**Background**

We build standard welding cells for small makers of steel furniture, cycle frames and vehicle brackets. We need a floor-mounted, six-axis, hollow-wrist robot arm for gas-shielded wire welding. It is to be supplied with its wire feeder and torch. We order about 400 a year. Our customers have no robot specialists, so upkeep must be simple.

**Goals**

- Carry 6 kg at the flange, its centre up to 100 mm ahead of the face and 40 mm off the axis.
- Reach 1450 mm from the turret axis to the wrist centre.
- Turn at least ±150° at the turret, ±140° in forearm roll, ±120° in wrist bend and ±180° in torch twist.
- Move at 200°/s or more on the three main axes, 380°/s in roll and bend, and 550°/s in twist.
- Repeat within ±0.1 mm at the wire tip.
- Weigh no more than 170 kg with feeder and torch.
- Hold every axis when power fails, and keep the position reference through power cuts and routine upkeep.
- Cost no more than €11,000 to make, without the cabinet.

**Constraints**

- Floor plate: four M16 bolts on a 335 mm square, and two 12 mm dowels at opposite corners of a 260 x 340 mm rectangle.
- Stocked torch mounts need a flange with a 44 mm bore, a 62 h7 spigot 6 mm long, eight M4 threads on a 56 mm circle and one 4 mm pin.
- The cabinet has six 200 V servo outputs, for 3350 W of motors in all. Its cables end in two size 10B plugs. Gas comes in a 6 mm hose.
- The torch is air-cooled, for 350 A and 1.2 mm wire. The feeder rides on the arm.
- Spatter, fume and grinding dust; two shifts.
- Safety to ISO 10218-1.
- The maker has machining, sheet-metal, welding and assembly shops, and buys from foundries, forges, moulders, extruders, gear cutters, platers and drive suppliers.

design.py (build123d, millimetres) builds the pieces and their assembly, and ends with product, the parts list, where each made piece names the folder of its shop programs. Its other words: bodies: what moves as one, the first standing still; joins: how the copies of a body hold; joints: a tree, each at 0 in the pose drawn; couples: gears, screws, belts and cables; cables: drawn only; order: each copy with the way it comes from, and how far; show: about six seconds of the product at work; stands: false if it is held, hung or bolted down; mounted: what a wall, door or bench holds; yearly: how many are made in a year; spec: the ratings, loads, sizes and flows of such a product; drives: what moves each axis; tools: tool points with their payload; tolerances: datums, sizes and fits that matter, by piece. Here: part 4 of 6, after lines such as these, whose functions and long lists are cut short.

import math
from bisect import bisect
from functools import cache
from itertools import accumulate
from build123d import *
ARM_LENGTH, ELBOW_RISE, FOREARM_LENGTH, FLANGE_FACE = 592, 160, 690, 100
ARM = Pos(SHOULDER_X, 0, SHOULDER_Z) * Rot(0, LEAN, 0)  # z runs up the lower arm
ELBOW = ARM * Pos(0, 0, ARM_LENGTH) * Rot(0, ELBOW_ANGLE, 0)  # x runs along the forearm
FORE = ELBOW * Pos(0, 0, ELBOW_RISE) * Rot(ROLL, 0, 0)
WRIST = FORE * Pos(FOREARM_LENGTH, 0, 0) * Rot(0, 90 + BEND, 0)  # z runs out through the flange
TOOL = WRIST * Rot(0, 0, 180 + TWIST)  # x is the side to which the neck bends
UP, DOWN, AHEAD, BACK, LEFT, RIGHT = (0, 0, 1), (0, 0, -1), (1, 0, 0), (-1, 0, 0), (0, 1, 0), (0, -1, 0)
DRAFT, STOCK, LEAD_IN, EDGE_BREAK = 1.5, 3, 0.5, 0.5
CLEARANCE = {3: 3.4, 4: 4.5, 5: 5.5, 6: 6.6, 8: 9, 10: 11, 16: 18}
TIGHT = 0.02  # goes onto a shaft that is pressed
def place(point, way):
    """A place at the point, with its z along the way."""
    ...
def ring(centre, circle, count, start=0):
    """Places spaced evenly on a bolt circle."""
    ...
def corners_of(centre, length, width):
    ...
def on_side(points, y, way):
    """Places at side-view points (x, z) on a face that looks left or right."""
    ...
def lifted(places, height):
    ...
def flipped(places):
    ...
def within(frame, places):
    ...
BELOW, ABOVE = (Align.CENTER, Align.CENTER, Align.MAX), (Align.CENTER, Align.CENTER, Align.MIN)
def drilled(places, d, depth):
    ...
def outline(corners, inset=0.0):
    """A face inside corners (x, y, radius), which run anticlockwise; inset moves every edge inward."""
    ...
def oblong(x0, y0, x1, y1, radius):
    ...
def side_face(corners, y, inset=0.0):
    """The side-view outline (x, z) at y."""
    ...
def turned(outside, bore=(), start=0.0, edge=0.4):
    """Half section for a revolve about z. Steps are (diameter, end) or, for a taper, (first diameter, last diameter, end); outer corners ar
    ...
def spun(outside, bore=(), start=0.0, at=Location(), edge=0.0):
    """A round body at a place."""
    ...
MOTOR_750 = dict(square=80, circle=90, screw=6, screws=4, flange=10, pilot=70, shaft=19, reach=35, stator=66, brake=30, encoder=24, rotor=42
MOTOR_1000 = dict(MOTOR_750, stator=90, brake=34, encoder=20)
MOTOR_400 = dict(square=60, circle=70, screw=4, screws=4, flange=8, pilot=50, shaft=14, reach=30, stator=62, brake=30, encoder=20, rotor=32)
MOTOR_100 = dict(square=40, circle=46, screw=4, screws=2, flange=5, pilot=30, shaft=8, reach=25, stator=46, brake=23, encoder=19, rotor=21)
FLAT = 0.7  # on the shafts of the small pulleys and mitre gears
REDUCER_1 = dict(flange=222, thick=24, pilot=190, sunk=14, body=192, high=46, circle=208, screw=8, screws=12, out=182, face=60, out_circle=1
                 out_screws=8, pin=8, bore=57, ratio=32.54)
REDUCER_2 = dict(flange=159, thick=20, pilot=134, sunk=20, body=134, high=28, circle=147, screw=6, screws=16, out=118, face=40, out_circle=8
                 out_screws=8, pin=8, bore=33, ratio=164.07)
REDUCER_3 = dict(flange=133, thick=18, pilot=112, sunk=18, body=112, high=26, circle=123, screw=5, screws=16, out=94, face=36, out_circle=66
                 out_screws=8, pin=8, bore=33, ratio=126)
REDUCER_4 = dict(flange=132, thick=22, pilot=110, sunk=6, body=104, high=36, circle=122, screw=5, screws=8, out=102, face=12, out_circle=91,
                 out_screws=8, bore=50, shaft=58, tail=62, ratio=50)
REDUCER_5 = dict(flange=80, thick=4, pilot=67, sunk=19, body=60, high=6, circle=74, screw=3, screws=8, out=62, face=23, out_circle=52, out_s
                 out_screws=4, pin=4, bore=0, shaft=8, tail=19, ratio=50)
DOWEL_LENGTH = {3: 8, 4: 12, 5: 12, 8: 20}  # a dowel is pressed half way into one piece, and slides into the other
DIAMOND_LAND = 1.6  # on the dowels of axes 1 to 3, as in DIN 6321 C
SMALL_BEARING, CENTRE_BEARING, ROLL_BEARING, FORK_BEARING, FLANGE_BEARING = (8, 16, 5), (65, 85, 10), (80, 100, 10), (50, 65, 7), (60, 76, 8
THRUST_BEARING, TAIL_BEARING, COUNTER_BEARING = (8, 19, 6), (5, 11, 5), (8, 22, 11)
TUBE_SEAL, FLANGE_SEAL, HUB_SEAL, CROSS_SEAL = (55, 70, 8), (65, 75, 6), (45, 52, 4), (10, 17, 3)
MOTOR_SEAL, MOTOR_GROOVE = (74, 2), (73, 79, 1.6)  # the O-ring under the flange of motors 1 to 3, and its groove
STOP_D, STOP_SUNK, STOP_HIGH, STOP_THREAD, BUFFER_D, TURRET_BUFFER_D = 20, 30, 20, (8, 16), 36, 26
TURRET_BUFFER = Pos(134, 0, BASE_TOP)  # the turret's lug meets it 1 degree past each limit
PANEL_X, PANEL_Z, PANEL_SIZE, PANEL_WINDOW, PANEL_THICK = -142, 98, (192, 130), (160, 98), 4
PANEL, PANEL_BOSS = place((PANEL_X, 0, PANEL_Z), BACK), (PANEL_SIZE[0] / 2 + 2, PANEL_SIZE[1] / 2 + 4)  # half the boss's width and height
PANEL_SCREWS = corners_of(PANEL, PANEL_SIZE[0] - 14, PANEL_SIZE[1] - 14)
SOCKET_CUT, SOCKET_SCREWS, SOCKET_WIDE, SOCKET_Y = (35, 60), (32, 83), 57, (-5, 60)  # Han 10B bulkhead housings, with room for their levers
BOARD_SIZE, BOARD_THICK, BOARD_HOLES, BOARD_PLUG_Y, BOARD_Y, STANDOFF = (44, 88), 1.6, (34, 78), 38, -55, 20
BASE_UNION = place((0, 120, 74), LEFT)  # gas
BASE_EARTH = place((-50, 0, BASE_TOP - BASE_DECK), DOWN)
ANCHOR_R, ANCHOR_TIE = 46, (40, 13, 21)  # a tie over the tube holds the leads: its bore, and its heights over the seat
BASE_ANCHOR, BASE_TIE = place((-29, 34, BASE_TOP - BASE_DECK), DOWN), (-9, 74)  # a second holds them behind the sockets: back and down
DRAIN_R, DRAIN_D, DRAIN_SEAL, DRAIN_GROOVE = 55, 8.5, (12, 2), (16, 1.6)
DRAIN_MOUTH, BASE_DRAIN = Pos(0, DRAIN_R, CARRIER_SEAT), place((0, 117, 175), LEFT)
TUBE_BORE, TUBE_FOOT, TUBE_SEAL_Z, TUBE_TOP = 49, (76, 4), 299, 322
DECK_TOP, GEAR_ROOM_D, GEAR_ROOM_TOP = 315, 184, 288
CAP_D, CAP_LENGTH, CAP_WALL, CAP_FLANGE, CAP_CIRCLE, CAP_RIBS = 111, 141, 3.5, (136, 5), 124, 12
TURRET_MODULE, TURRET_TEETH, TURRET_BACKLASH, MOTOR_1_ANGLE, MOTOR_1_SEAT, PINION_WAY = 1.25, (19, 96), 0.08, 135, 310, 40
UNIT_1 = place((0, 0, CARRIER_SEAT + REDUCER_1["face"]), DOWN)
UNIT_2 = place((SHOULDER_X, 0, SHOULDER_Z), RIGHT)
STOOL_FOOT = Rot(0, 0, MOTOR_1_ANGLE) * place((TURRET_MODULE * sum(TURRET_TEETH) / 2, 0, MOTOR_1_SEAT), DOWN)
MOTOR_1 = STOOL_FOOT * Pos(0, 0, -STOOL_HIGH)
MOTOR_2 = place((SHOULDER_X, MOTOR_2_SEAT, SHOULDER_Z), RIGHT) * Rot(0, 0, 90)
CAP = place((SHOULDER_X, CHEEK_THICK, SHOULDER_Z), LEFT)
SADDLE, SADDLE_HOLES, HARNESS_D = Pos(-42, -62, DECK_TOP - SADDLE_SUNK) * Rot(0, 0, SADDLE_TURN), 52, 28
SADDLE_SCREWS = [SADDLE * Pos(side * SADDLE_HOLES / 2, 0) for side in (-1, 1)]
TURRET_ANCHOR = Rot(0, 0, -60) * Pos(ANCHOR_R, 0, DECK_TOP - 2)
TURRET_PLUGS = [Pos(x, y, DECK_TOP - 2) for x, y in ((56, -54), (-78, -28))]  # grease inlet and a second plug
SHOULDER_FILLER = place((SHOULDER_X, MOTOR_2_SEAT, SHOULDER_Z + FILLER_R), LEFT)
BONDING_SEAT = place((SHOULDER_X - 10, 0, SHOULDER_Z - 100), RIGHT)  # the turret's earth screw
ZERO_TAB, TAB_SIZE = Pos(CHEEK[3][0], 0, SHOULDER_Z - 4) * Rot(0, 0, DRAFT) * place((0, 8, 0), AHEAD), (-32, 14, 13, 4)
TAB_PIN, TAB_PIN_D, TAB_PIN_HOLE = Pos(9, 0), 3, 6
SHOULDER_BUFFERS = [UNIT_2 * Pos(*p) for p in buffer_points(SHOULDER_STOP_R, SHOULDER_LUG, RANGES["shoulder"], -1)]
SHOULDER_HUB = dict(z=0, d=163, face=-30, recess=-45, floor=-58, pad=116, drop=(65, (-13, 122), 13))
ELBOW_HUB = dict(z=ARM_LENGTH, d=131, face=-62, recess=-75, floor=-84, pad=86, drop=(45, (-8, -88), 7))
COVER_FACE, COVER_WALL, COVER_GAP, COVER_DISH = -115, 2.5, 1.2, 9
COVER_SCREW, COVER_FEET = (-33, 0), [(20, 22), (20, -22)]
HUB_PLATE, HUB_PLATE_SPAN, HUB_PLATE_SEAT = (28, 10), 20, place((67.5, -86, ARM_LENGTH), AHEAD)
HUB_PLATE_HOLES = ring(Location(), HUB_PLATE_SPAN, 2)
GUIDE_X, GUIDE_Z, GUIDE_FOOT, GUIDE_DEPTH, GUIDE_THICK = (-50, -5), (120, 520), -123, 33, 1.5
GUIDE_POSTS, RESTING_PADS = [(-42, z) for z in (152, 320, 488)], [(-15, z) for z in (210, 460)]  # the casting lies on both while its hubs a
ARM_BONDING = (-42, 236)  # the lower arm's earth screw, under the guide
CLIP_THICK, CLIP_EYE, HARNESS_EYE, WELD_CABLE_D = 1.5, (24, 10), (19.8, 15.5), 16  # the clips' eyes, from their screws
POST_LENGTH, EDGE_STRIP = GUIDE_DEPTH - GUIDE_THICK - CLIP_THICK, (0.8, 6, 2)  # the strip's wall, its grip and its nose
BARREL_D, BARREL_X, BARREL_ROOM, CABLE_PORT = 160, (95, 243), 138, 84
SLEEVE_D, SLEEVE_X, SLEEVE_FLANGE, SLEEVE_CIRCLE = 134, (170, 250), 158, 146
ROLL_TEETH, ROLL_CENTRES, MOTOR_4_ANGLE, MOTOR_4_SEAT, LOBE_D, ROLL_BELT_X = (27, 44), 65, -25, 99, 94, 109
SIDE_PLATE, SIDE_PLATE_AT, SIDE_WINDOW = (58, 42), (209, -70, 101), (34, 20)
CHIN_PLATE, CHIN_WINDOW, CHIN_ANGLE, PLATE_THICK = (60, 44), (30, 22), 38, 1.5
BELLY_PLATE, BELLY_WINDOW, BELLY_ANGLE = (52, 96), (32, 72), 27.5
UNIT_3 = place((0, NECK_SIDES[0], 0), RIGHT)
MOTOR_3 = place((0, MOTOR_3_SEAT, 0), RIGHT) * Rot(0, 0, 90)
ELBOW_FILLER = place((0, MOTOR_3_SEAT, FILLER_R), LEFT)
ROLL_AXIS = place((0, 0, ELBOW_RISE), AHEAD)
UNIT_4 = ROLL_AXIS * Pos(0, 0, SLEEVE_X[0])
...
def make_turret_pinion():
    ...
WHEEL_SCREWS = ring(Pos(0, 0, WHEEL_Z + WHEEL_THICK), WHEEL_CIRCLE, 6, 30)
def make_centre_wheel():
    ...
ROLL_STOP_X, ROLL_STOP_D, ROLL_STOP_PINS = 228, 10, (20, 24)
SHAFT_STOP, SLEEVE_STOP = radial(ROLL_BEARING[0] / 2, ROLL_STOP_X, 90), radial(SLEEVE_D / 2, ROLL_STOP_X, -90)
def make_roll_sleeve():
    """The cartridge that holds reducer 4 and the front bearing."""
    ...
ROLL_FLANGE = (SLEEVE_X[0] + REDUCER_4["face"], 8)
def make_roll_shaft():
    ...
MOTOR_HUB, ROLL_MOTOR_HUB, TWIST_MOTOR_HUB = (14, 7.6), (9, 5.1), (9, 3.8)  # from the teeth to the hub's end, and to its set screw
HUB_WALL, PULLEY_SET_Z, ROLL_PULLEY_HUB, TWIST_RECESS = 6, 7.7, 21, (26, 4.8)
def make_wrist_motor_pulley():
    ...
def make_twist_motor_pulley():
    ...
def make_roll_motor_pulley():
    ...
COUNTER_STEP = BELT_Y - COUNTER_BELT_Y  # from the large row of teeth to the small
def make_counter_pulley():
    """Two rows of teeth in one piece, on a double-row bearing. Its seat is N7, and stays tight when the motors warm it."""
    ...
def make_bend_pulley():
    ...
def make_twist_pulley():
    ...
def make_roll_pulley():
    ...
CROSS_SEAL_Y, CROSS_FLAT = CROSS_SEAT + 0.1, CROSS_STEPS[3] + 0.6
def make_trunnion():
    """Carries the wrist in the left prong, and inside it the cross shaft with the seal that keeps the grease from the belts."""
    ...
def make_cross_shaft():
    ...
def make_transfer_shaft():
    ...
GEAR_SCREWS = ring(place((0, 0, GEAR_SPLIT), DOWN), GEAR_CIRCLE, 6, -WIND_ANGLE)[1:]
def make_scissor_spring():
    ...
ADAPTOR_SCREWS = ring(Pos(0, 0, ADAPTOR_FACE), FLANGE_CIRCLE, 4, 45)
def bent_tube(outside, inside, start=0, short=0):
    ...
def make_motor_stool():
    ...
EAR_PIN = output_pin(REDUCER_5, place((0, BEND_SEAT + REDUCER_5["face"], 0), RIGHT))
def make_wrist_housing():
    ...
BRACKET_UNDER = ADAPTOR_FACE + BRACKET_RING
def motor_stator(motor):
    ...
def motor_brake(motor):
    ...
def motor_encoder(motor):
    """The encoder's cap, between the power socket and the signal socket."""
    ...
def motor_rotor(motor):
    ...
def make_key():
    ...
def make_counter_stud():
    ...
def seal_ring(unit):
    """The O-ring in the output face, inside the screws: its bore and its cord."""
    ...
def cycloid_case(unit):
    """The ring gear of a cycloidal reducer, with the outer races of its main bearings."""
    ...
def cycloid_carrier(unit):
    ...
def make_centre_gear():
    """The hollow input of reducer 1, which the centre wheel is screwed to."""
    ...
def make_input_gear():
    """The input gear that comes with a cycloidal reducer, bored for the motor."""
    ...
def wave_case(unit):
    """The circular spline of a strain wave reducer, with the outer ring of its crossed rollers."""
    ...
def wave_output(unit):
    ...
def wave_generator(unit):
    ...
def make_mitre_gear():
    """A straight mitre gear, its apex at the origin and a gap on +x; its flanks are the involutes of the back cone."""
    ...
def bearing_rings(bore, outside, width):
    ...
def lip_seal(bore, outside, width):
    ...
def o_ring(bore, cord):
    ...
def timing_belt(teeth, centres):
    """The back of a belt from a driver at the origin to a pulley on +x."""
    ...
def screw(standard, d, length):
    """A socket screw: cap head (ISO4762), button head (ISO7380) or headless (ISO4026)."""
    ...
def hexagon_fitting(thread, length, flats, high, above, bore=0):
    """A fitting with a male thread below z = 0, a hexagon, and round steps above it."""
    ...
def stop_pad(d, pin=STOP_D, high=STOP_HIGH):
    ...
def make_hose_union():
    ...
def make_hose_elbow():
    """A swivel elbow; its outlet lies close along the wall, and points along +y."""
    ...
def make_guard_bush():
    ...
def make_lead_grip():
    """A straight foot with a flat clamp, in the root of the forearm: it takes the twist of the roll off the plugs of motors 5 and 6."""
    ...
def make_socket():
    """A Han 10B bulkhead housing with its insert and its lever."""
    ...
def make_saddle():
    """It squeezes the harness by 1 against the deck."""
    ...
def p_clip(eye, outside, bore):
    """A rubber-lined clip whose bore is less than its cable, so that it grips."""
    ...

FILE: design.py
def make_edge_strip():
    """Covers an end of the cable guide, which stands on z = 0, with a round nose."""
    wall, grip, nose = EDGE_STRIP
    with BuildPart() as strip:
        extrude(guide_section(-nose, wall), nose + grip)
        fillet([e for e in strip.edges().group_by(Axis.Z)[0] if e.center().Y < GUIDE_FOOT - 1], 0.9)
        extrude(guide_section(0), grip, mode=Mode.SUBTRACT)
    return strip.part


def make_cable_anchor():
    """A cranked foot with a tie round the leads."""
    bore, low, high = ANCHOR_TIE
    tie = bore / 2 - ANCHOR_R
    with BuildPart() as anchor:
        extrude(side_face([(8, 0), (8, 2), (-8, 2), (-8, low + 2), (tie + 1, low + 2), (tie + 1, low), (-10, low), (-10, 0)], 0), 6, both=True)
        add(spun([(bore + 3, high)], [(bore, high)], low, Pos(-ANCHOR_R, 0)))
        drilled([Pos(0, 0, 2)], CLEARANCE[5], 2)
    return anchor.part


def make_base_anchor():
    """A long foot with a tie that lies across it."""
    (back, down), bore = BASE_TIE, ANCHOR_TIE[0]
    with BuildPart() as anchor:
        extrude(side_face([(8, 0), (8, 2), (back + 1.5, 2), (back + 1.5, down - bore / 2 - 0.5), (back - 1.5, down - bore / 2 - 0.5), (back - 1.5, 0)], 0), 6,
                both=True)
        add(spun([(bore + 3, 4)], [(bore, 4)], -4, place((back, 0, down), AHEAD)))
        drilled([Pos(0, 0, 2)], CLEARANCE[5], 2)
    return anchor.part


LUG_BARREL = BRAID_D + 2.5


def make_braid_lug():
    """A tubular lug with a narrow palm for 50 mm2; its barrel points along -x."""
    wide, thick = LUG_PALM
    with BuildPart() as lug:
        extrude(outline(oblong(-wide, -wide / 2, wide / 2, wide / 2, 3)), thick)
        add(spun([(LUG_BARREL, LUG_REACH)], start=11, at=place((0, 0, LUG_BARREL / 2), BACK), edge=1))
        drilled([Pos(0, 0, thick)], CLEARANCE[TERMINAL[0]], thick)
    return lug.part


def cable_lug(d):
    half = d / 2 + 2.5
    with BuildPart() as lug:
        extrude(outline(oblong(-half - 6, -half, half, half, half - 0.5)), 2)
        drilled([Pos(0, 0, 2)], CLEARANCE[d], 2)
    return lug.part


def make_welding_lug():
    """A tubular lug for 50 mm2; its barrel points along -x."""
    with BuildPart() as lug:
        extrude(outline(oblong(-20, -10, 10, 10, 3)), 3)
        add(spun([(WELD_CABLE_D, 22)], at=place((-14, 0, WELD_CABLE_D / 2), BACK), edge=1))
        drilled([Pos(0, 0, 3)], CLEARANCE[10], 3)
    return lug.part


def make_terminal_boot():
    """A rubber cap over stud and nut that grips the washer, with a hood over the lug's barrel."""
    d, high, skirt, wall, reach, stretch = STUD_WASHER[1], STUD_LENGTH + 1, -6, 2, 44, 0.8
    hood = lambda half, top: Plane.YZ * outline([(-half, skirt), (half, skirt), (half, top, half - 3), (-half, top, half - 3)])
    with BuildPart() as boot:
        revolve(turned([(d + 3.5 + 2 * wall, 4), (d + 3.5 + 2 * wall, d + 2 * wall, high + wall)], start=skirt, edge=0), Axis.Z)
        extrude(hood(10.5 + wall, high + 1.5), reach, dir=BACK)
        extrude(hood(10.5, high - 0.5), reach, dir=BACK, mode=Mode.SUBTRACT)
        add(spun([(d + 3.5, 3.2), (d - stretch, high)], start=skirt), mode=Mode.SUBTRACT)
    return boot.part


def make_feeder_foot():
    """Insulates the live frame of the wire feeder from the arm."""
    foot = SHELF_Z + SHELF_THICK
    with BuildPart() as piece:
        extrude(side_face(oblong(-156, foot, 3, foot + FEED_FOOT, 3), 22), 42, dir=RIGHT)
        extrude(side_face(*FEED_BARRIER[:2]), FEED_BARRIER[2], dir=LEFT)
        drilled(lifted(FEEDER_FEET, -SHELF_THICK), 6, 12)
    return piece.part


def make_feeder_frame():
    """The cast frame of the wire feeder, with its guides, its axles, the posts of the two knobs and the stud for the current."""
    foot = SHELF_Z + SHELF_THICK + FEED_FOOT
    with BuildPart() as frame:
        extrude(side_face([(-157, foot, 3), (5, foot, 3), (16, 146, 8), (14, 180, 8), (-58, 182, 4), (-64, 197, 8), (-98, 197, 8), (-104, 183, 4),
                           (-160, 184, 8), (-166, 150, 8)], 8), 14, dir=LEFT)
        extrude(side_face(FEED_BARRIER[0], FEED_BARRIER[1] - 1, -1) + side_face(oblong(-27, 150, 20, 190, 3), FEED_BARRIER[1] - 1), 10, dir=LEFT,
                mode=Mode.SUBTRACT)
        extrude(side_face(oblong(-122, foot, -62, foot + 11, 2), 8), 26, dir=RIGHT)
        for corners in ([(-156, foot, 3), (-132, foot, 3), (-132, 174, 4), (-163, 174, 4), (-165, 150, 8)],
                        [(-24, foot, 3), (4, foot, 3), (15, 146, 8), (14, 172, 4), (-20, 172, 4)], oblong(-93, 130, -69, 170, 4)):
            extrude(side_face(corners, 8), 22, dir=RIGHT)
        with Locations(*[(x, -4, 170) for x in FEED_KNOBS]):
            Cylinder(4, FEED_PIVOT_Z + 17 - 170, align=ABOVE)
        with Locations(*on_side([(x, FEED_PIVOT_Z) for x in FEED_PIVOTS], 8, RIGHT)):
            Cylinder(4, 28, align=ABOVE)
        with Locations(*on_side(FEED_AXLES, 8, RIGHT)):
            add(spun([(12, 24), (15, 27)]))
        add(spun([(18, 0), (10, STUD_LENGTH)], start=-9, at=FEED_STUD))
        add(spun([(34, -5), (28, 0)], start=-9, at=FEED_MOTOR_SEAT), mode=Mode.SUBTRACT)
        for at in FEED_PORTS:
            drilled([at], 12, 12)
        drilled(FEED_PORTS[:1], 3, 220)
    return frame.part


FEED_AXLES = [(x, ELBOW_RISE - (FEED_ROLL_D + WIRE_D) / 2) for x in FEED_ROLLS]
FEED_MOTOR_SEAT = place((FEED_MOTOR[0], 22, FEED_MOTOR[1]), LEFT)
FEED_PORTS = [place((FEED_INLET[0], 0, ELBOW_RISE), BACK), place((FEED_OUTLET[0], 0, ELBOW_RISE), AHEAD)]


def make_feed_roll():
    return plain_round([(FEED_ROLL_D, 14), (FEED_ROLL_D - 4, 18), (18, 22)], [(12, 22)])


def pressure_arm(pivot, roll, knob):
    """A pressure arm with its roll; the knob bears on its end."""
    side, reach, wheel = math.copysign(1, knob - pivot), abs(knob - pivot), (roll, ELBOW_RISE + (FEED_ROLL_D + WIRE_D) / 2)
    placed = lambda corners: [(pivot + side * x, FEED_PIVOT_Z + z, r) for x, z, r in corners][::int(side)]
    with BuildPart() as arm:
        extrude(side_face(placed([(-7, -9, 6), (13, -12, 3), (17, -24, 7), (36, -22, 7), (40, -3, 4), (46, -3, 2), (46, 9, 2), (38, 12, 10), (22, 19, 16),
                                  (-7, 12, 7)]), -8), 8, dir=RIGHT)
        extrude(side_face(placed(oblong(40, -3, reach + 9, 9, 2)), 4), 20, dir=RIGHT)
        with Locations(*on_side([wheel], 6, RIGHT)):
            Cylinder(FEED_ROLL_D / 2, 15, align=ABOVE)
            Cylinder(6, 25, align=ABOVE)
        drilled(on_side([(pivot, FEED_PIVOT_Z)], -20, RIGHT), 8, 30)
        drilled([Pos(knob, -4, FEED_PIVOT_Z + 10)], 8, 14)
    return arm.part


def make_feed_knob():
    with BuildPart() as knob:
        revolve(turned([(19, 8), (23, 38)], [(8, 12), (0, 38)], edge=1.2), Axis.Z)
        drilled(ring(Pos(0, 0, 38), 25, 12), 3.5, 28)
    return knob.part


def make_feed_motor():
    return plain_round([(34, -5), (28, 0), (82, 30), (62, 38), (70, 132), (60, 140)], start=-9, edge=1)


def make_feed_inlet():
    length = FEED_INLET[0] - FEED_INLET[1]
    return plain_round([(12, 0), (17, 26), (21, length - 6), (21, 15, length)], [(3, length)], -12, 0.8)


def make_feed_outlet():
    """The torch's power block, with the nipple for the gas and a thread for the separator."""
    length, (d, threaded) = FEED_OUTLET[1] - FEED_OUTLET[0], OUTLET_THREAD
    with BuildPart() as outlet:
        revolve(turned([(12, 0), (16, 18), (28, length - threaded), (d, length)], start=-12, edge=0.8), Axis.Z)
        with Locations(Pos(0, 0, 30) * Rot(-90, 0, 0)):
            Cylinder(4, 24, align=ABOVE)
        drilled([Pos(0, 0, length)], 3, length + 12)
    return outlet.part


def make_cable_sleeve():
    return plain_round([(25, CABLE_NUT_Z - 18), (27, CABLE_NUT_Z)], [(TORCH_CABLE_D + 0.5, CABLE_NUT_Z)], BRACKET_UNDER + 5, 0.1)


def make_cable_nut():
    end = BODY_TOP
    with BuildPart() as nut:
        revolve(turned([(29, end - 1), (BODY_D, end), (12, end + 10)], [(GAS_WAY, end + 10)], CABLE_NUT_Z, 0.8), Axis.Z)
        with BuildSketch(Plane.XY.offset(CABLE_NUT_Z)):
            Rectangle(27, 30)
        extrude(amount=30, mode=Mode.INTERSECT)
        drilled([radial(14.5, end - 5, 50)], 4, 1.5)  # the head of its set screw
    return nut.part


def make_sensor_bush():
    """With the disc at the other end, it keeps the welding current out of the sensor's seat, spring and switch."""
    (flange, high, spigot, length), (d, long), start = SENSOR_BUSH, SENSOR_THREAD, COLLAR_Z[1]
    bore = [(d + 0.3, start + 2), (d, start + long + 2), (GAS_WAY, start + length)]
    return plain_round([(flange, start + high), (spigot, start + length)], bore, start, 0)


def make_sensor_body():
    _, high, spigot, length = SENSOR_BUSH
    start = COLLAR_Z[1] + high
    with BuildPart() as body:
        revolve(turned([(37, SENSOR_RING)], [(spigot, COLLAR_Z[1] + length), (GAS_WAY, SENSOR_RING)], start, 0.8), Axis.Z)
        extrude(Plane.XY.offset(start + 2) * outline(oblong(-30, -9, -12, 9, 3)), 24)
    return body.part


def make_sensor_ring():
    return plain_round([(39, SENSOR_RING + 8)], [(GAS_WAY, SENSOR_RING + 8)], SENSOR_RING, 1)


def make_sensor_bellows():
    z = SENSOR_RING + 8
    return plain_round([(38, z + 5), (26, z + 8), (31, z + 13)], [(GAS_WAY, z + 13)], z, 1.5)


def make_sensor_disc():
    return plain_round([(24, SENSOR_RING + 25)], [(GAS_WAY, SENSOR_RING + 25)], SENSOR_RING + 21, 0.4)


def make_sensor_stem():
    return plain_round([(21, SENSOR_END), (10, SENSOR_END + 8)], [(GAS_WAY, SENSOR_END + 8)], SENSOR_RING + 25, 0.8)


def make_neck_jacket():
    return bent_tube(JACKET_D, NECK_D + 0.05, HOLDER_Z[1] - NECK_START, NECK_THREAD)


def make_diffuser():
    """It is screwed down on the neck's end with a 15 spanner, so that it stays when the nozzle is taken off by hand."""
    (collar, threaded, nose), d, flats = DIFFUSER_Z, 9, 15
    with BuildPart() as diffuser:
        revolve(turned([(17, collar), (INSULATOR_THREADS[0], threaded), (d, nose)], [(5, nose)]), Axis.Z)
        drilled([place((0, 0, 0), DOWN)], NECK_D, NECK_THREAD)
        drilled([Pos(0, 0, nose)], *TIP_THREAD)
        drilled([radial(d / 2, threaded + 2.5, angle) for angle in (0, 90)], 2.5, d)
        with Locations(*[radial(flats / 2, collar / 2 + 2, angle) for angle in (0, 180)]):
            Box(flats, 10, 2, align=ABOVE, mode=Mode.SUBTRACT)
    return diffuser.part


def make_nozzle_insulator():
    (inner, outer), collar = INSULATOR_THREADS, DIFFUSER_Z[0]
    outside = [(NOZZLE_D - 1, NOZZLE_Z[0]), (outer, INSULATOR_END - LEAD_IN), (outer, outer - 2 * LEAD_IN, INSULATOR_END)]
    return plain_round(outside, [(inner + 0.3, collar + RUN_OUT), (inner, INSULATOR_END)], collar, 0)


def make_gas_nozzle():
    d, (seat, mouth) = INSULATOR_THREADS[1], NOZZLE_Z
    outside = [(NOZZLE_D, mouth - LEAD_IN), (NOZZLE_D, NOZZLE_D - 2 * LEAD_IN, mouth)]
    return plain_round(outside, [(d + 0.3, seat + RUN_OUT), (d, INSULATOR_END + 2), (d - FINE_PITCH, mouth)], seat, 0)


def make_contact_tip():
    nose = DIFFUSER_Z[2]
    return plain_round([(6, nose), (8, TIP_END - 6), (8, 5, TIP_END)], [(WIRE_D + 0.2, TIP_END)], nose - 6, 0.3)


def dowel(d, length):
    return plain_round([(d, length)], edge=d / 10)


def make_hub_dowel():
    """A diamond pin: its head bears on two narrow lands across the radius, so that it sets the hub's angle and leaves the centring to the pilot."""
    d = REDUCER_1["pin"]
    long, shank, head = DOWEL_LENGTH[d], d + TIGHT, d - TIGHT
    half = [(DIAMOND_LAND / 2, -d / 2), (0.4 * d, 0), (DIAMOND_LAND / 2, d / 2)]
    with BuildPart() as pin:
        revolve(turned([(shank - 1, shank, 1), (shank, long / 2), (head, long - 1), (head, head - 1, long)], edge=0), Axis.Z)
        with BuildSketch(Plane.XY.offset(long / 2)):
            Circle(d)
            Polygon(*half, *[(-x, -y) for x, y in half], align=None, mode=Mode.SUBTRACT)
        extrude(amount=long / 2, mode=Mode.SUBTRACT)
    return pin.part


def make_standoff():
    return plain_round([(4.2, STANDOFF)], [(3, STANDOFF)], edge=0)


def washer(bore, outside, thick):
    return plain_round([(outside, thick)], [(bore, thick)], edge=0)


def make_stud_nut():
    with BuildPart() as nut:
        with BuildSketch():
            RegularPolygon(8, 6, major_radius=False)
            Circle(5, mode=Mode.SUBTRACT)
        extrude(amount=8.4)
    return nut.part


# ================================================================ where the pieces stand
def along(frame, *points):
    """Places on the z axis of a frame."""
    return [frame * Pos(0, 0, z) for z in points]


ARM_TOP = ARM * Pos(0, 0, ARM_LENGTH)
CARRIER_2, CARRIER_3 = ARM * place((0, 0, 0), RIGHT), ARM_TOP * UNIT_3
CASE_3, CASE_4, CASE_5 = ELBOW * UNIT_3, ELBOW * UNIT_4, FORE * UNIT_5
BARREL, ROLL_SHAFT = ELBOW * ROLL_AXIS, FORE * place((0, 0, 0), AHEAD)
OUTPUT_4, OUTPUT_5 = ROLL_SHAFT * Pos(0, 0, SLEEVE_X[0]), WRIST * place((0, BEND_SEAT, 0), LEFT)
CENTRE = Rot(0, 0, MOTOR_1_ANGLE)
MOTOR_4, MOTOR_5, MOTOR_6 = ELBOW * ROLL_SEAT * Pos(0, 0, -MOTOR_PLATE_THICK), FORE * BEND_PLATE, FORE * TWIST_PLATE
MOTORS = {1: (MOTOR_1000, MOTOR_1), 2: (MOTOR_1000, MOTOR_2), 3: (MOTOR_750, ELBOW * MOTOR_3), 4: (MOTOR_400, MOTOR_4), 5: (MOTOR_100, MOTOR_5),
          6: (MOTOR_100, MOTOR_6)}
ROLL_PULLEY, ROLL_DRIVER = BARREL * Pos(0, 0, ROLL_BELT_X - 0.5), ELBOW * ROLL_SEAT * Pos(0, 0, ROLL_BELT_X - 0.5 - MOTOR_4_SEAT)
BEND_DRIVER = MOTOR_5 * Pos(0, 0, BELT_Y - 0.5 - PLATE_SEAT)
COUNTER_BELT, COUNTER_PULLEY = (plate * Pos(0, 0, COUNTER_BELT_Y - 0.5 - PLATE_SEAT) for plate in (MOTOR_6, FORE * COUNTER_SEAT))
TWIST_DRIVER = COUNTER_BELT * Pos(0, 0, PULLEY_FACE) * Rot(180, 0, 0)
COUNTER_STUD, COUNTER_BEARING_AT = FORE * COUNTER_SEAT * Pos(0, 0, COUNTER_THICK), COUNTER_PULLEY * Pos(0, 0, -COUNTER_LIP)
CROSS_SHAFT, TRANSFER_SHAFT = WRIST * TRUNNION * Rot(0, 0, 180 / MITRE_TEETH), WRIST * Pos(0, TRANSFER_Y) * Rot(0, 0, 90)
BEND_PULLEY, TWIST_PULLEY = FORE * place((FOREARM_LENGTH, 0.5 - BELT_Y, 0), RIGHT), CROSS_SHAFT * Pos(0, 0, BELT_Y - 0.5)
BEND_SPAN, TWIST_SPAN = (Vector(FOREARM_LENGTH - x, z) for x, z in (BEND_MOTOR, COUNTER))
COUNTER_SPAN = Vector(COUNTER[0] - TWIST_MOTOR[0], TWIST_MOTOR[1] - COUNTER[1])
SMALL_BEARING_AT, TAIL_BEARING_AT = TRANSFER_SHAFT * Pos(0, 0, TRANSFER_BEARINGS[0]), CROSS_SHAFT * Pos(0, 0, CROSS_BEARINGS[0])
THRUST_BEARINGS = TRANSFER_SHAFT * Pos(0, 0, TRANSFER_BEARINGS[1]), CROSS_SHAFT * Pos(0, 0, CROSS_BEARINGS[1])
MITRES = TRANSFER_SHAFT, CROSS_SHAFT * Pos(0, 0, TRANSFER_Y)
FORK_BEARING_AT = WRIST * TRUNNION * Pos(0, 0, FORK_SEAT - 0.5 - FORK_BEARING[2])
ROLL_BEARING_AT = BARREL * Pos(0, 0, SLEEVE_X[1] - 2 - ROLL_BEARING[2])
BUFFERS = [TURRET_BUFFER, *SHOULDER_BUFFERS, *within(ELBOW, ELBOW_BUFFERS)]
DOWELS = {  # diameter, and the places on the joints' faces
    "Hub dowel": (REDUCER_1["pin"], [BASE_PIN, *within(ARM, ARM_PINS)]),
    "Root dowel": (ROOT_PIN_D, [FORE * ROOT_PIN]),
    "Ear dowel": (REDUCER_5["pin"], [WRIST * EAR_PIN]),
    "Tab dowel": (TAB_PIN_D, [ZERO_TAB * TAB_PIN]),
}
EARTHS, ANCHORS = [BASE_EARTH, BONDING_SEAT], [BASE_ANCHOR, TURRET_ANCHOR]
GUIDE_SEATS = within(ARM, on_side(GUIDE_POSTS, GUIDE_FOOT, RIGHT))
CLIPS = [*lifted(GUIDE_SEATS[::2], GUIDE_DEPTH), ELBOW * SHELF_CLIP, ELBOW * LEAD_POST * Pos(0, 0, POST_LENGTH)]
POSTS = [*lifted(GUIDE_SEATS, CLIP_THICK), ELBOW * LEAD_POST]
GUIDE_ENDS = [ARM * Pos(0, 0, GUIDE_Z[0]), ARM * Pos(sum(GUIDE_X), 0, GUIDE_Z[1]) * Rot(0, 180, 0)]
ARM_EARTH = ARM * on_side([ARM_BONDING], GUIDE_FOOT, RIGHT)[0] * Rot(0, 0, 90)
BONDING_WASHER = 5.3, 10, 0.6  # its teeth bite through the paint; the second earths the guide by its middle screw
BONDINGS = [ARM_EARTH * Pos(0, 0, 2), GUIDE_SEATS[1] * Pos(0, 0, GUIDE_DEPTH)]
BOARD = PANEL * BATTERY_SEAT * Pos(0, 0, -STANDOFF - BOARD_THICK)
SHOULDER_FLOOR = ARM * hub_place(SHOULDER_HUB, SHOULDER_HUB["floor"], RIGHT)
ELBOW_FLOOR = ARM * hub_place(ELBOW_HUB, ELBOW_HUB["floor"], RIGHT)
SHOULDER_WASHER, ELBOW_WASHER = (10.5, 20, 2), (8.4, 16, 1.6)  # hardened, 300 HV: they spread the screws' full preload on the aluminium
SHOULDER_SEATS, ELBOW_SEATS = output_holes(REDUCER_2, SHOULDER_FLOOR), output_holes(REDUCER_3, ELBOW_FLOOR)
ELBOW_CAP = ARM * hub_place(ELBOW_HUB, COVER_FACE + ELBOW_DISH, RIGHT)
TIP = TOOL * NECK_END
LUGS = [TOOL * BODY_TERMINAL * Rot(0, 0, 20), TOOL * HOLDER_TERMINAL * Rot(0, 0, -14)]
WELDING_LUG, HOSE_ELBOW = ELBOW * FEED_STUD * Rot(0, 0, -90), ELBOW * GAS_UNION
GREASE_PLUGS = [*TURRET_PLUGS, SHOULDER_FILLER, SHOULDER_FLOOR, ELBOW * ELBOW_FILLER, WRIST * RAM_HOLE, BASE_DRAIN]
CYCLOIDS = [(REDUCER_1, UNIT_1), (REDUCER_2, UNIT_2), (REDUCER_3, CASE_3)]

def behind(motor, at, thick=0):
    """The screws behind a motor's flange."""
    return flipped(motor_holes(motor, at * Pos(0, 0, -motor["flange"] - thick)))


def on_flat(pulley, bore, z, angle=0):
    """A set screw 6 long whose tip bears on the flat of a shaft."""
    return pulley * radial(bore / 2 - FLAT + 6, z, angle)


CAP_HEAD, BUTTON, HEADLESS = "ISO4762", "ISO7380", "ISO4026"
# Thread lock goes on the screws that turn with a shaft, lie inside a joint or set a belt, and on those whose names say so.
SCREWS = {  # standard, thread, length, places
    "Carrier screw": (CAP_HEAD, 10, 40, CARRIER_SCREWS),
    "Panel screw": (BUTTON, 5, 12, lifted(PANEL_SCREWS, PANEL_THICK)),
    "Socket screw": (BUTTON, 4, 8, [at for socket in SOCKETS for at in corners_of(PANEL * socket * Pos(0, 0, 4), *SOCKET_SCREWS)]),
    "Board screw": (BUTTON, 3, 8, flipped(corners_of(BOARD, *BOARD_HOLES))),
    "Battery hatch screw": (BUTTON, 4, 6, within(PANEL * BATTERY_SEAT, lifted(BATTERY_HOLES, PLATE_THICK))),
    "Reducer 1 screw": (CAP_HEAD, 8, 40, lifted(case_holes(REDUCER_1, UNIT_1), REDUCER_1["thick"])),
    "Wheel screw": (CAP_HEAD, 5, 16, within(CENTRE, lifted(WHEEL_SCREWS, -5.5))),
    "Pinion screw": (CAP_HEAD, 6, 40, along(MOTOR_1, PINION_Z[3])),
    "Motor 1 screw": (CAP_HEAD, 6, 45, behind(*MOTORS[1])),
    "Saddle screw": (BUTTON, 5, 10, lifted(SADDLE_SCREWS, 1.5)),
    "Anchor screw": (BUTTON, 5, 10, lifted(ANCHORS, 2)),
    "Tab screw": (BUTTON, 4, 10, along(ZERO_TAB, TAB_SIZE[3])),
    "Earth screw": (CAP_HEAD, 8, 16, lifted(EARTHS, 2.8)),
    "Reducer 2 screw": (CAP_HEAD, 6, 30, lifted(case_holes(REDUCER_2, UNIT_2), REDUCER_2["thick"])),
    "Input 2 screw": (CAP_HEAD, 6, 25, along(MOTOR_2, MOTOR_1000["reach"] + 15)),
    "Motor 2 screw": (CAP_HEAD, 6, 20, behind(*MOTORS[2])),
    "Cap screw": (CAP_HEAD, 4, 12, ring(CAP * Pos(0, 0, CAP_FLANGE[1]), CAP_CIRCLE, 4, 45)),
    "Shoulder screw": (CAP_HEAD, 10, 40, lifted(SHOULDER_SEATS, SHOULDER_WASHER[2])),
    "Elbow screw": (CAP_HEAD, 8, 30, lifted(ELBOW_SEATS, ELBOW_WASHER[2])),
    "Shoulder cover screw": (CAP_HEAD, 4, 55, within(ARM, on_side([COVER_SCREW], COVER_FACE + COVER_DISH, RIGHT))),
    "Guide screw": (BUTTON, 5, 45, [*lifted(CLIPS[:2], CLIP_THICK), *along(BONDINGS[1], BONDING_WASHER[2])]),
    "Arm earth screw": (CAP_HEAD, 5, 12, along(BONDINGS[0], BONDING_WASHER[2])),
    "Shelf clip screw, thread lock": (BUTTON, 5, 8, along(CLIPS[2], CLIP_THICK)),
    "Lead clip screw": (BUTTON, 5, 40, along(CLIPS[3], CLIP_THICK)),
    "Reducer 3 screw": (CAP_HEAD, 5, 30, lifted(case_holes(REDUCER_3, CASE_3), REDUCER_3["thick"])),
    "Input 3 screw": (CAP_HEAD, 6, 25, along(MOTORS[3][1], MOTOR_750["reach"] + 15)),
    "Motor 3 screw": (CAP_HEAD, 6, 20, behind(*MOTORS[3])),
    "Hood screw": (CAP_HEAD, 4, 10, within(ELBOW * HOOD, HOOD_HOLES)),
    "Side hatch screw": (BUTTON, 3, 6, plate_screws(ELBOW * SIDE_SEAT * Pos(0, 0, PLATE_THICK), SIDE_PLATE)),
    "Chin hatch screw": (BUTTON, 3, 6, plate_screws(ELBOW * CHIN_SEAT * Pos(0, 0, PLATE_THICK), CHIN_PLATE)),
    "Belly hatch screw": (BUTTON, 3, 6, plate_screws(ELBOW * BELLY_SEAT * Pos(0, 0, PLATE_THICK), BELLY_PLATE)),
    "Hub plate screw": (BUTTON, 3, 6, within(ARM * HUB_PLATE_SEAT, lifted(HUB_PLATE_HOLES, PLATE_THICK))),
    "Shelf screw, thread lock": (CAP_HEAD, 6, 12, within(ELBOW, lifted(SHELF_SCREWS, SHELF_THICK))),
    "Feeder screw, thread lock": (BUTTON, 6, 12, within(ELBOW, FEEDER_FEET)),
    "Reducer 4 screw": (CAP_HEAD, 5, 35, flipped(lifted(case_holes(REDUCER_4, CASE_4), -REDUCER_4["thick"]))),
    "Roll shaft screw": (CAP_HEAD, 5, 16, output_holes(REDUCER_4, ROLL_SHAFT * Pos(0, 0, sum(ROLL_FLANGE)))),
    "Sleeve screw, thread lock": (CAP_HEAD, 4, 12, within(ELBOW, lifted(SLEEVE_SCREWS, SLEEVE_X[1] - BARREL_X[1] - 4.2))),
    "Motor 4 screw": (CAP_HEAD, 4, 12, behind(*MOTORS[4])),
    "Roll plate screw": (CAP_HEAD, 4, 12, within(ELBOW, lifted(ROLL_PLATE_SCREWS, MOTOR_PLATE_THICK))),
    "Port cover screw": (BUTTON, 4, 8, within(ELBOW, lifted(PORT_SCREWS, PLATE_THICK))),
    "Roll pulley screw": (HEADLESS, 4, 6, [on_flat(ROLL_PULLEY, REDUCER_4["shaft"], ROLL_PULLEY_HUB - 5, angle) for angle in (0, 90)]),
    "Roll driver screw": (HEADLESS, 4, 6, [on_flat(ROLL_DRIVER, MOTOR_400["shaft"], -ROLL_MOTOR_HUB[1])]),
    "Root screw": (CAP_HEAD, 8, 25, within(FORE, ROOT_SCREWS)),
    "Grip screw": (BUTTON, 4, 10, along(FORE * GRIP_SEAT, 2)),
    "Junction screw": (CAP_HEAD, 4, 10, within(FORE, lifted(JUNCTION_SCREWS, JUNCTION_FLOOR))),
    "Reducer 5 screw": (CAP_HEAD, 3, 12, flipped(lifted(case_holes(REDUCER_5, CASE_5), -REDUCER_5["thick"]))),
    "Motor 5 screw": (CAP_HEAD, 4, 10, behind(*MOTORS[5])),
    "Motor 6 screw": (CAP_HEAD, 4, 10, behind(*MOTORS[6])),
    "Bend plate screw": (CAP_HEAD, 4, 12, corners_of(MOTOR_5 * Pos(0, 0, MOTOR_PLATE_THICK), *MOTOR_SLOTS)),
    "Twist plate screw": (BUTTON, 4, 12, corners_of(MOTOR_6 * Pos(0, 0, MOTOR_PLATE_THICK), *MOTOR_SLOTS)),
    "Counter plate screw": (CAP_HEAD, 4, 12, within(FORE, lifted(COUNTER_SCREWS, COUNTER_THICK))),
    "Counter stud screw": (CAP_HEAD, 4, 8, along(COUNTER_BEARING_AT, COUNTER_BEARING[2] + COUNTER_WASHER[2])),
    "Bend driver screw": (HEADLESS, 4, 6, [on_flat(BEND_DRIVER, 8, -MOTOR_HUB[1])]),
    "Twist driver screw": (HEADLESS, 4, 6, [on_flat(TWIST_DRIVER, 8, -TWIST_MOTOR_HUB[1])]),
    "Bend pulley screw": (HEADLESS, 4, 6, [on_flat(BEND_PULLEY, 8, PULLEY_SET_Z)]),
    "Twist pulley screw": (HEADLESS, 4, 6, [on_flat(TWIST_PULLEY, 8, PULLEY_SET_Z)]),
    "Right cover screw": (CAP_HEAD, 3, 12, within(FORE, on_side(FOREARM_SCREWS, 4 - FOREARM_RIM - COVER_BAND, RIGHT))),
    "Left cover screw": (CAP_HEAD, 3, 12, within(FORE, on_side(FOREARM_SCREWS, FOREARM_RIM + COVER_BAND - 4, LEFT))),
    "Ear screw": (CAP_HEAD, 4, 16, within(WRIST, EAR_SCREWS)),
    "Trunnion screw": (CAP_HEAD, 4, 16, within(WRIST, lifted(TRUNNION_SCREWS, TRUNNION_Y[1] - TRUNNION_Y[0] - 4.5))),
    "Keeper screw": (BUTTON, 3, 6, within(WRIST, lifted(KEEPERS, KEEPER_THICK))),
    "Wrist cap screw": (CAP_HEAD, 4, 16, within(WRIST, lifted(CAP_SCREWS, WRIST_CAP - 4.5))),
    "Flange gear screw": (CAP_HEAD, 3, 12, within(TOOL, lifted(GEAR_SCREWS, -3.5))),
    "Adaptor screw": (CAP_HEAD, 4, 12, within(TOOL, lifted(ADAPTOR_SCREWS, -7))),
    "Bracket screw": (CAP_HEAD, 4, 16, within(TOOL, lifted(BRACKET_SCREWS, BRACKET_RING))),
    "Clamp screw": (CAP_HEAD, 4, 25, within(TOOL, lifted(CLAMP_SCREWS, -4.2))),
    "Terminal screw": (BUTTON, TERMINAL[0], 12, lifted(LUGS, LUG_PALM[1] + TERMINAL_WASHER[2])),
    "Neck screw": (CAP_HEAD, 5, 20, [TOOL * HOLDER_CLAMP]),
}


def screws(name):
    *size, places = SCREWS[name]
    return [at * screw(*size) for at in places]


def dowels(name):
    d, places = DOWELS[name]
    pin = make_hub_dowel() if name == "Hub dowel" else dowel(d, DOWEL_LENGTH[d])
    return [at * pin for at in lifted(places, -DOWEL_LENGTH[d] / 2)]


def case_seal(unit):
    """The O-ring in the groove of a reducer's pilot."""
    return Pos(0, 0, 6.4 - unit["sunk"]) * o_ring(unit["pilot"] - 3, 2)


def face_seal(unit):
    return Pos(0, 0, unit["face"] - 0.6) * o_ring(*seal_ring(unit))


def motor_seal(at):
    return at * Pos(0, 0, MOTOR_GROOVE[2] - MOTOR_SEAL[1] / 2) * o_ring(*MOTOR_SEAL)


def belt_place(driver, span, sense):
    return driver * Pos(0, 0, 0.5) * Rot(0, 0, sense * math.degrees(math.atan2(span.Y, span.X)))


if __name__ == "__main__":
    stator_1000, brake_1000, encoder_1000, rotor_1000 = (make(MOTOR_1000) for make in (motor_stator, motor_brake, motor_encoder, motor_rotor))
    stator_100, brake_100, encoder_100, rotor_100 = (make(MOTOR_100) for make in (motor_stator, motor_brake, motor_encoder, motor_rotor))
    thrust_inner, thrust_outer = bearing_rings(*THRUST_BEARING)
    key, input_gear, mitre_gear, mitre_shim, spring = make_key(), make_input_gear(), make_mitre_gear(), make_mitre_shim(), make_scissor_spring()
    socket, standoff, lug, earth_lug, edge_strip = make_socket(), make_standoff(), make_braid_lug(), cable_lug(8), make_edge_strip()
    clip, harness_clip = p_clip(CLIP_EYE, WELD_CABLE_D + 3.5, WELD_CABLE_D - 0.5), p_clip(HARNESS_EYE, HARNESS_D + 2, HARNESS_D - 1)
    stop_pin, guide_post, wrist_plate = make_stop_pin(), make_guide_post(), make_wrist_motor_plate()
    pad, grease_plug, feed_roll, feed_knob = stop_pad(BUFFER_D), screw(HEADLESS, 10, 8), make_feed_roll(), make_feed_knob()
    shoulder_washer, elbow_washer, terminal_washer = washer(*SHOULDER_WASHER), washer(*ELBOW_WASHER), washer(*TERMINAL_WASHER)
    lock_washer, bonding_washer, keeper = washer(8.4, 15, 0.8), washer(*BONDING_WASHER), washer(3.2, 9, KEEPER_THICK)
    assembly = Compound(children=[
        Location() * make_base(),  # Base-1
        Location() * make_cable_tube(),  # Cable tube-1
        *[at * stop_pin for at in BUFFERS],  # Stop pin
        TURRET_BUFFER * stop_pad(TURRET_BUFFER_D),  # Turret stop pad-1
        *[at * pad for at in BUFFERS[1:]],  # Stop pad
        *dowels("Hub dowel"),  # Hub dowel
        BASE_UNION * make_hose_union(),  # Hose union-1
        BASE_ANCHOR * make_base_anchor(),  # Base anchor-1
        PANEL * make_connector_panel(),  # Connector panel-1
        PANEL * SOCKETS[0] * socket,  # Power socket-1
        PANEL * SOCKETS[1] * socket,  # Signal socket-1
        *[PANEL * at * standoff for at in flipped(STANDOFFS)],  # Standoff
        BOARD * make_battery_board(),  # Battery board-1
        PANEL * BATTERY_SEAT * make_battery_hatch(),  # Battery hatch-1
        UNIT_1 * cycloid_carrier(REDUCER_1),  # Reducer 1 carrier-1
        UNIT_1 * face_seal(REDUCER_1),  # Face seal 1-1
        DRAIN_MOUTH * Pos(0, 0, -DRAIN_GROOVE[1] / 2) * o_ring(*DRAIN_SEAL),  # Drain seal-1
        Location() * make_turret(),  # Turret-1
        UNIT_1 * cycloid_case(REDUCER_1),  # Reducer 1 case-1
        UNIT_1 * case_seal(REDUCER_1),  # Case seal 1-1
        CENTRE * make_centre_gear(),  # Reducer 1 centre gear-1
        CENTRE * make_centre_wheel(),  # Centre wheel-1
        Pos(0, 0, GEAR_ROOM_TOP) * bearing_rings(*CENTRE_BEARING)[0],  # Centre bearing inner-1
        Pos(0, 0, GEAR_ROOM_TOP) * bearing_rings(*CENTRE_BEARING)[1],  # Centre bearing outer-1
        Pos(0, 0, TUBE_SEAL_Z) * lip_seal(*TUBE_SEAL),  # Tube seal-1
        *[motor_seal(at) for at in (MOTOR_1, MOTOR_2, ELBOW * MOTOR_3, STOOL_FOOT)],  # Motor seal
        MOTOR_1 * make_motor_stool(),  # Motor stool-1
        MOTOR_1 * stator_1000,  # Motor 1 stator-1
        MOTOR_1 * brake_1000,  # Motor 1 brake-1
        MOTOR_1 * encoder_1000,  # Motor 1 encoder-1
        MOTOR_1 * rotor_1000,  # Motor 1 rotor-1
        *[at * key for at in (MOTOR_1, MOTOR_2, ELBOW * MOTOR_3)],  # Key
        MOTOR_1 * make_turret_pinion(),  # Turret pinion-1
        *[at * grease_plug for at in GREASE_PLUGS],  # Grease plug
        SADDLE * make_saddle(),  # Harness saddle-1
        TURRET_ANCHOR * make_cable_anchor(),  # Cable anchor-1
        ZERO_TAB * make_zero_tab(),  # Zero tab-1
        *dowels("Tab dowel"),  # Tab dowel
        *[at * earth_lug for at in EARTHS],  # Earth lug
        *[at * lock_washer for at in lifted(EARTHS, 2)],  # Earth lock washer
        UNIT_2 * cycloid_case(REDUCER_2),  # Reducer 2 case-1
        UNIT_2 * case_seal(REDUCER_2),  # Case seal 2-1
        CARRIER_2 * cycloid_carrier(REDUCER_2),  # Reducer 2 carrier-1
        CARRIER_2 * face_seal(REDUCER_2),  # Face seal 2-1
        MOTOR_2 * input_gear,  # Reducer 2 input gear-1
        MOTOR_2 * stator_1000,  # Motor 2 stator-1
        MOTOR_2 * brake_1000,  # Motor 2 brake-1
        MOTOR_2 * encoder_1000,  # Motor 2 encoder-1
        MOTOR_2 * rotor_1000,  # Motor 2 rotor-1
        CAP * make_motor_cap(),  # Motor cap-1
        ARM * make_lower_arm(),  # Lower arm-1
        *[at * shoulder_washer for at in SHOULDER_SEATS],  # Shoulder washer
        *[at * elbow_washer for at in ELBOW_SEATS],  # Elbow washer
        ARM * make_shoulder_cover(),  # Shoulder cover-1
        ARM * make_elbow_cover(),  # Elbow cover-1
        ELBOW_CAP * make_elbow_cap(),  # Elbow cap-1
        ARM * HUB_PLATE_SEAT * make_hub_plate(),  # Hub plate-1
        *[at * harness_clip for at in GUIDE_SEATS],  # Harness clip
        *[at * guide_post for at in POSTS],  # Guide post
        ARM * make_cable_guide(),  # Cable guide-1
        *[at * edge_strip for at in GUIDE_ENDS],  # Edge strip
        ARM_EARTH * cable_lug(5),  # Arm earth lug-1
        *[at * bonding_washer for at in BONDINGS],  # Bonding washer
        *[at * clip for at in CLIPS],  # Cable clip
        CARRIER_3 * cycloid_carrier(REDUCER_3),  # Reducer 3 carrier-1
        CARRIER_3 * face_seal(REDUCER_3),  # Face seal 3-1
        ELBOW * make_elbow_housing(),  # Elbow housing-1
        CASE_3 * cycloid_case(REDUCER_3),  # Reducer 3 case-1
        CASE_3 * case_seal(REDUCER_3),  # Case seal 3-1
        ELBOW * MOTOR_3 * input_gear,  # Reducer 3 input gear-1
        ELBOW * MOTOR_3 * motor_stator(MOTOR_750),  # Motor 3 stator-1
        ELBOW * MOTOR_3 * motor_brake(MOTOR_750),  # Motor 3 brake-1
        ELBOW * MOTOR_3 * motor_encoder(MOTOR_750),  # Motor 3 encoder-1
        ELBOW * MOTOR_3 * motor_rotor(MOTOR_750),  # Motor 3 rotor-1
        ELBOW * HOOD * make_motor_hood(),  # Motor hood-1
        ELBOW * HARNESS_GLAND * hexagon_fitting(32, 8, 38, 6, [(39, 16), (39, 35, 20)], 26),  # Harness gland-1
        ELBOW * MOTOR_GLAND * hexagon_fitting(32, 8, 36, 6, [(35, 15), (35, 31, 19)], 24),  # Motor gland-1
        HOSE_ELBOW * make_hose_elbow(),  # Hose elbow-1
        ELBOW * ELBOW_POINTER * Pos(0, 0, -POINTER[2]) * dowel(*POINTER[:2]),  # Elbow pointer-1
        ELBOW * SIDE_SEAT * make_side_hatch(),  # Side hatch-1
        ELBOW * CHIN_SEAT * make_chin_hatch(),  # Chin hatch-1
        ELBOW * BELLY_SEAT * make_belly_hatch(),  # Belly hatch-1
        ELBOW * PORT_SEAT * make_port_cover(),  # Port cover-1
        ELBOW * make_feeder_shelf(),  # Feeder shelf-1
        ELBOW * make_feeder_foot(),  # Feeder foot-1
        ELBOW * make_feeder_frame(),  # Feeder frame-1
        *[ELBOW * at * feed_roll for at in on_side(FEED_AXLES, 6, RIGHT)],  # Feed roll
        ELBOW * pressure_arm(FEED_PIVOTS[0], FEED_ROLLS[0], FEED_KNOBS[0]),  # Rear pressure arm-1
        ELBOW * pressure_arm(FEED_PIVOTS[1], FEED_ROLLS[1], FEED_KNOBS[1]),  # Front pressure arm-1
        *[ELBOW * Pos(x, -4, FEED_PIVOT_Z + 9) * feed_knob for x in FEED_KNOBS],  # Feed knob
        ELBOW * FEED_MOTOR_SEAT * make_feed_motor(),  # Feed motor-1
        ELBOW * FEED_PORTS[0] * make_feed_inlet(),  # Feed inlet-1
        ELBOW * FEED_PORTS[1] * make_feed_outlet(),  # Feed outlet-1
        WELDING_LUG * make_welding_lug(),  # Welding lug-1
        WELDING_LUG * Pos(0, 0, 3) * washer(*STUD_WASHER),  # Stud washer-1
        WELDING_LUG * Pos(0, 0, 3 + STUD_WASHER[2]) * make_stud_nut(),  # Stud nut-1
        WELDING_LUG * make_terminal_boot(),  # Terminal boot-1
        BARREL * make_separator(),  # Separator-1
        BARREL * make_roll_sleeve(),  # Roll sleeve-1
        BARREL * SLEEVE_STOP * Pos(0, 0, -25) * dowel(ROLL_STOP_D, ROLL_STOP_PINS[1]),  # Sleeve stop pin-1
        CASE_4 * wave_case(REDUCER_4),  # Reducer 4 case-1
        OUTPUT_4 * wave_output(REDUCER_4),  # Reducer 4 flexspline-1
        CASE_4 * wave_generator(REDUCER_4),  # Reducer 4 wave generator-1
        ROLL_PULLEY * make_roll_pulley(),  # Roll pulley-1
        ROLL_BEARING_AT * bearing_rings(*ROLL_BEARING)[0],  # Roll bearing inner-1
        ROLL_BEARING_AT * bearing_rings(*ROLL_BEARING)[1],  # Roll bearing outer-1
        MOTOR_4 * make_roll_motor_plate(),  # Roll motor plate-1
        MOTOR_4 * motor_stator(MOTOR_400),  # Motor 4 stator-1
        MOTOR_4 * motor_brake(MOTOR_400),  # Motor 4 brake-1
        MOTOR_4 * motor_encoder(MOTOR_400),  # Motor 4 encoder-1
        MOTOR_4 * motor_rotor(MOTOR_400),  # Motor 4 rotor-1
        ROLL_DRIVER * make_roll_motor_pulley(),  # Roll motor pulley-1
        ROLL_DRIVER * Pos(0, 0, 0.5) * Rot(0, 0, 180) * timing_belt(ROLL_TEETH, ROLL_CENTRES),  # Roll belt-1
        ROLL_SHAFT * make_roll_shaft(),  # Roll shaft-1
        ROLL_SHAFT * SHAFT_STOP * Pos(0, 0, -12) * dowel(ROLL_STOP_D, ROLL_STOP_PINS[0]),  # Shaft stop pin-1
        ROLL_SHAFT * make_guard_tube(),  # Guard tube-1
        ROLL_SHAFT * Pos(0, 0, GUARD_START) * make_guard_bush(),  # Guard bush-1
        FORE * make_forearm(),  # Forearm-1
        *dowels("Root dowel"),  # Root dowel
        FORE * GRIP_SEAT * make_lead_grip(),  # Lead grip-1
        FORE * BEND_STOP * Pos(0, 0, -13.5) * dowel(BEND_STOP_D, BEND_STOP_LENGTH),  # Bend stop pin-1

        FORE * BEND_STOP * stop_pad(BEND_PAD[0], BEND_STOP_D, BEND_PAD[1]),  # Bend stop pad-1
        FORE * make_right_cover(),  # Right cover-1
        FORE * make_left_cover(),  # Left cover-1
        FORE * JUNCTION_SEAT * make_junction_cap(),  # Junction cap-1
        *[at * wrist_plate for at in (MOTOR_5, MOTOR_6)],  # Wrist motor plate
        BEND_DRIVER * make_wrist_motor_pulley(),  # Wrist motor pulley-1
        MOTOR_5 * stator_100,  # Motor 5 stator-1
        MOTOR_5 * brake_100,  # Motor 5 brake-1
        MOTOR_5 * encoder_100,  # Motor 5 encoder-1
        MOTOR_5 * rotor_100,  # Motor 5 rotor-1
        belt_place(BEND_DRIVER, BEND_SPAN, -1) * timing_belt(BEND_TEETH, BEND_SPAN.length),  # Bend belt-1
        BEND_PULLEY * make_bend_pulley(),  # Bend pulley-1
        CASE_5 * wave_case(REDUCER_5),  # Reducer 5 case-1
        OUTPUT_5 * wave_output(REDUCER_5),  # Reducer 5 flexspline-1
        CASE_5 * wave_generator(REDUCER_5),  # Reducer 5 wave generator-1
        MOTOR_6 * stator_100,  # Motor 6 stator-1
        MOTOR_6 * brake_100,  # Motor 6 brake-1
        MOTOR_6 * encoder_100,  # Motor 6 encoder-1
        MOTOR_6 * rotor_100,  # Motor 6 rotor-1
        TWIST_DRIVER * make_twist_motor_pulley(),  # Twist motor pulley-1
        belt_place(COUNTER_BELT, COUNTER_SPAN, 1) * timing_belt(COUNTER_TEETH, COUNTER_SPAN.length),  # Counter belt-1
        FORE * COUNTER_SEAT * make_counter_plate(),  # Counter plate-1
        COUNTER_STUD * make_counter_stud(),  # Counter stud-1
        COUNTER_BEARING_AT * bearing_rings(*COUNTER_BEARING)[0],  # Counter bearing inner-1
        COUNTER_BEARING_AT * bearing_rings(*COUNTER_BEARING)[1],  # Counter bearing outer-1
        COUNTER_BEARING_AT * Pos(0, 0, COUNTER_BEARING[2]) * washer(*COUNTER_WASHER),  # Counter washer-1
        COUNTER_PULLEY * make_counter_pulley(),  # Counter pulley-1
        belt_place(COUNTER_PULLEY * Pos(0, 0, COUNTER_STEP), TWIST_SPAN, 1) * timing_belt(TWIST_TEETH, TWIST_SPAN.length),  # Twist belt-1
        TWIST_PULLEY * make_twist_pulley(),  # Twist pulley-1
        FORK_BEARING_AT * bearing_rings(*FORK_BEARING)[0],  # Fork bearing inner-1
        FORK_BEARING_AT * bearing_rings(*FORK_BEARING)[1],  # Fork bearing outer-1
        WRIST * make_wrist_housing(),  # Wrist housing-1
        *dowels("Ear dowel"),  # Ear dowel
        WRIST * WRIST_PLUG * screw(HEADLESS, WRIST_PLUG_D, 5),  # Wrist plug-1
        WRIST * TRUNNION * make_trunnion(),  # Trunnion-1
        WRIST * TRUNNION * Pos(0, 0, CROSS_SEAL_Y) * lip_seal(*CROSS_SEAL),  # Cross seal-1
        CROSS_SHAFT * make_cross_shaft(),  # Cross shaft-1
        TRANSFER_SHAFT * make_transfer_shaft(),  # Transfer shaft-1
        *[at * mitre_gear for at in MITRES],  # Mitre gear
        TRANSFER_SHAFT * Pos(0, 0, TRANSFER_BEARINGS[0] + SMALL_BEARING[2]) * make_bearing_spacer(),  # Bearing spacer-1
        *[at * mitre_shim for at in MITRES],  # Mitre shim
        *[WRIST * at * keeper for at in KEEPERS],  # Bearing keeper
        SMALL_BEARING_AT * bearing_rings(*SMALL_BEARING)[0],  # Small bearing inner-1
        SMALL_BEARING_AT * bearing_rings(*SMALL_BEARING)[1],  # Small bearing outer-1
        *[at * thrust_inner for at in THRUST_BEARINGS],  # Thrust bearing inner
        *[at * thrust_outer for at in THRUST_BEARINGS],  # Thrust bearing outer
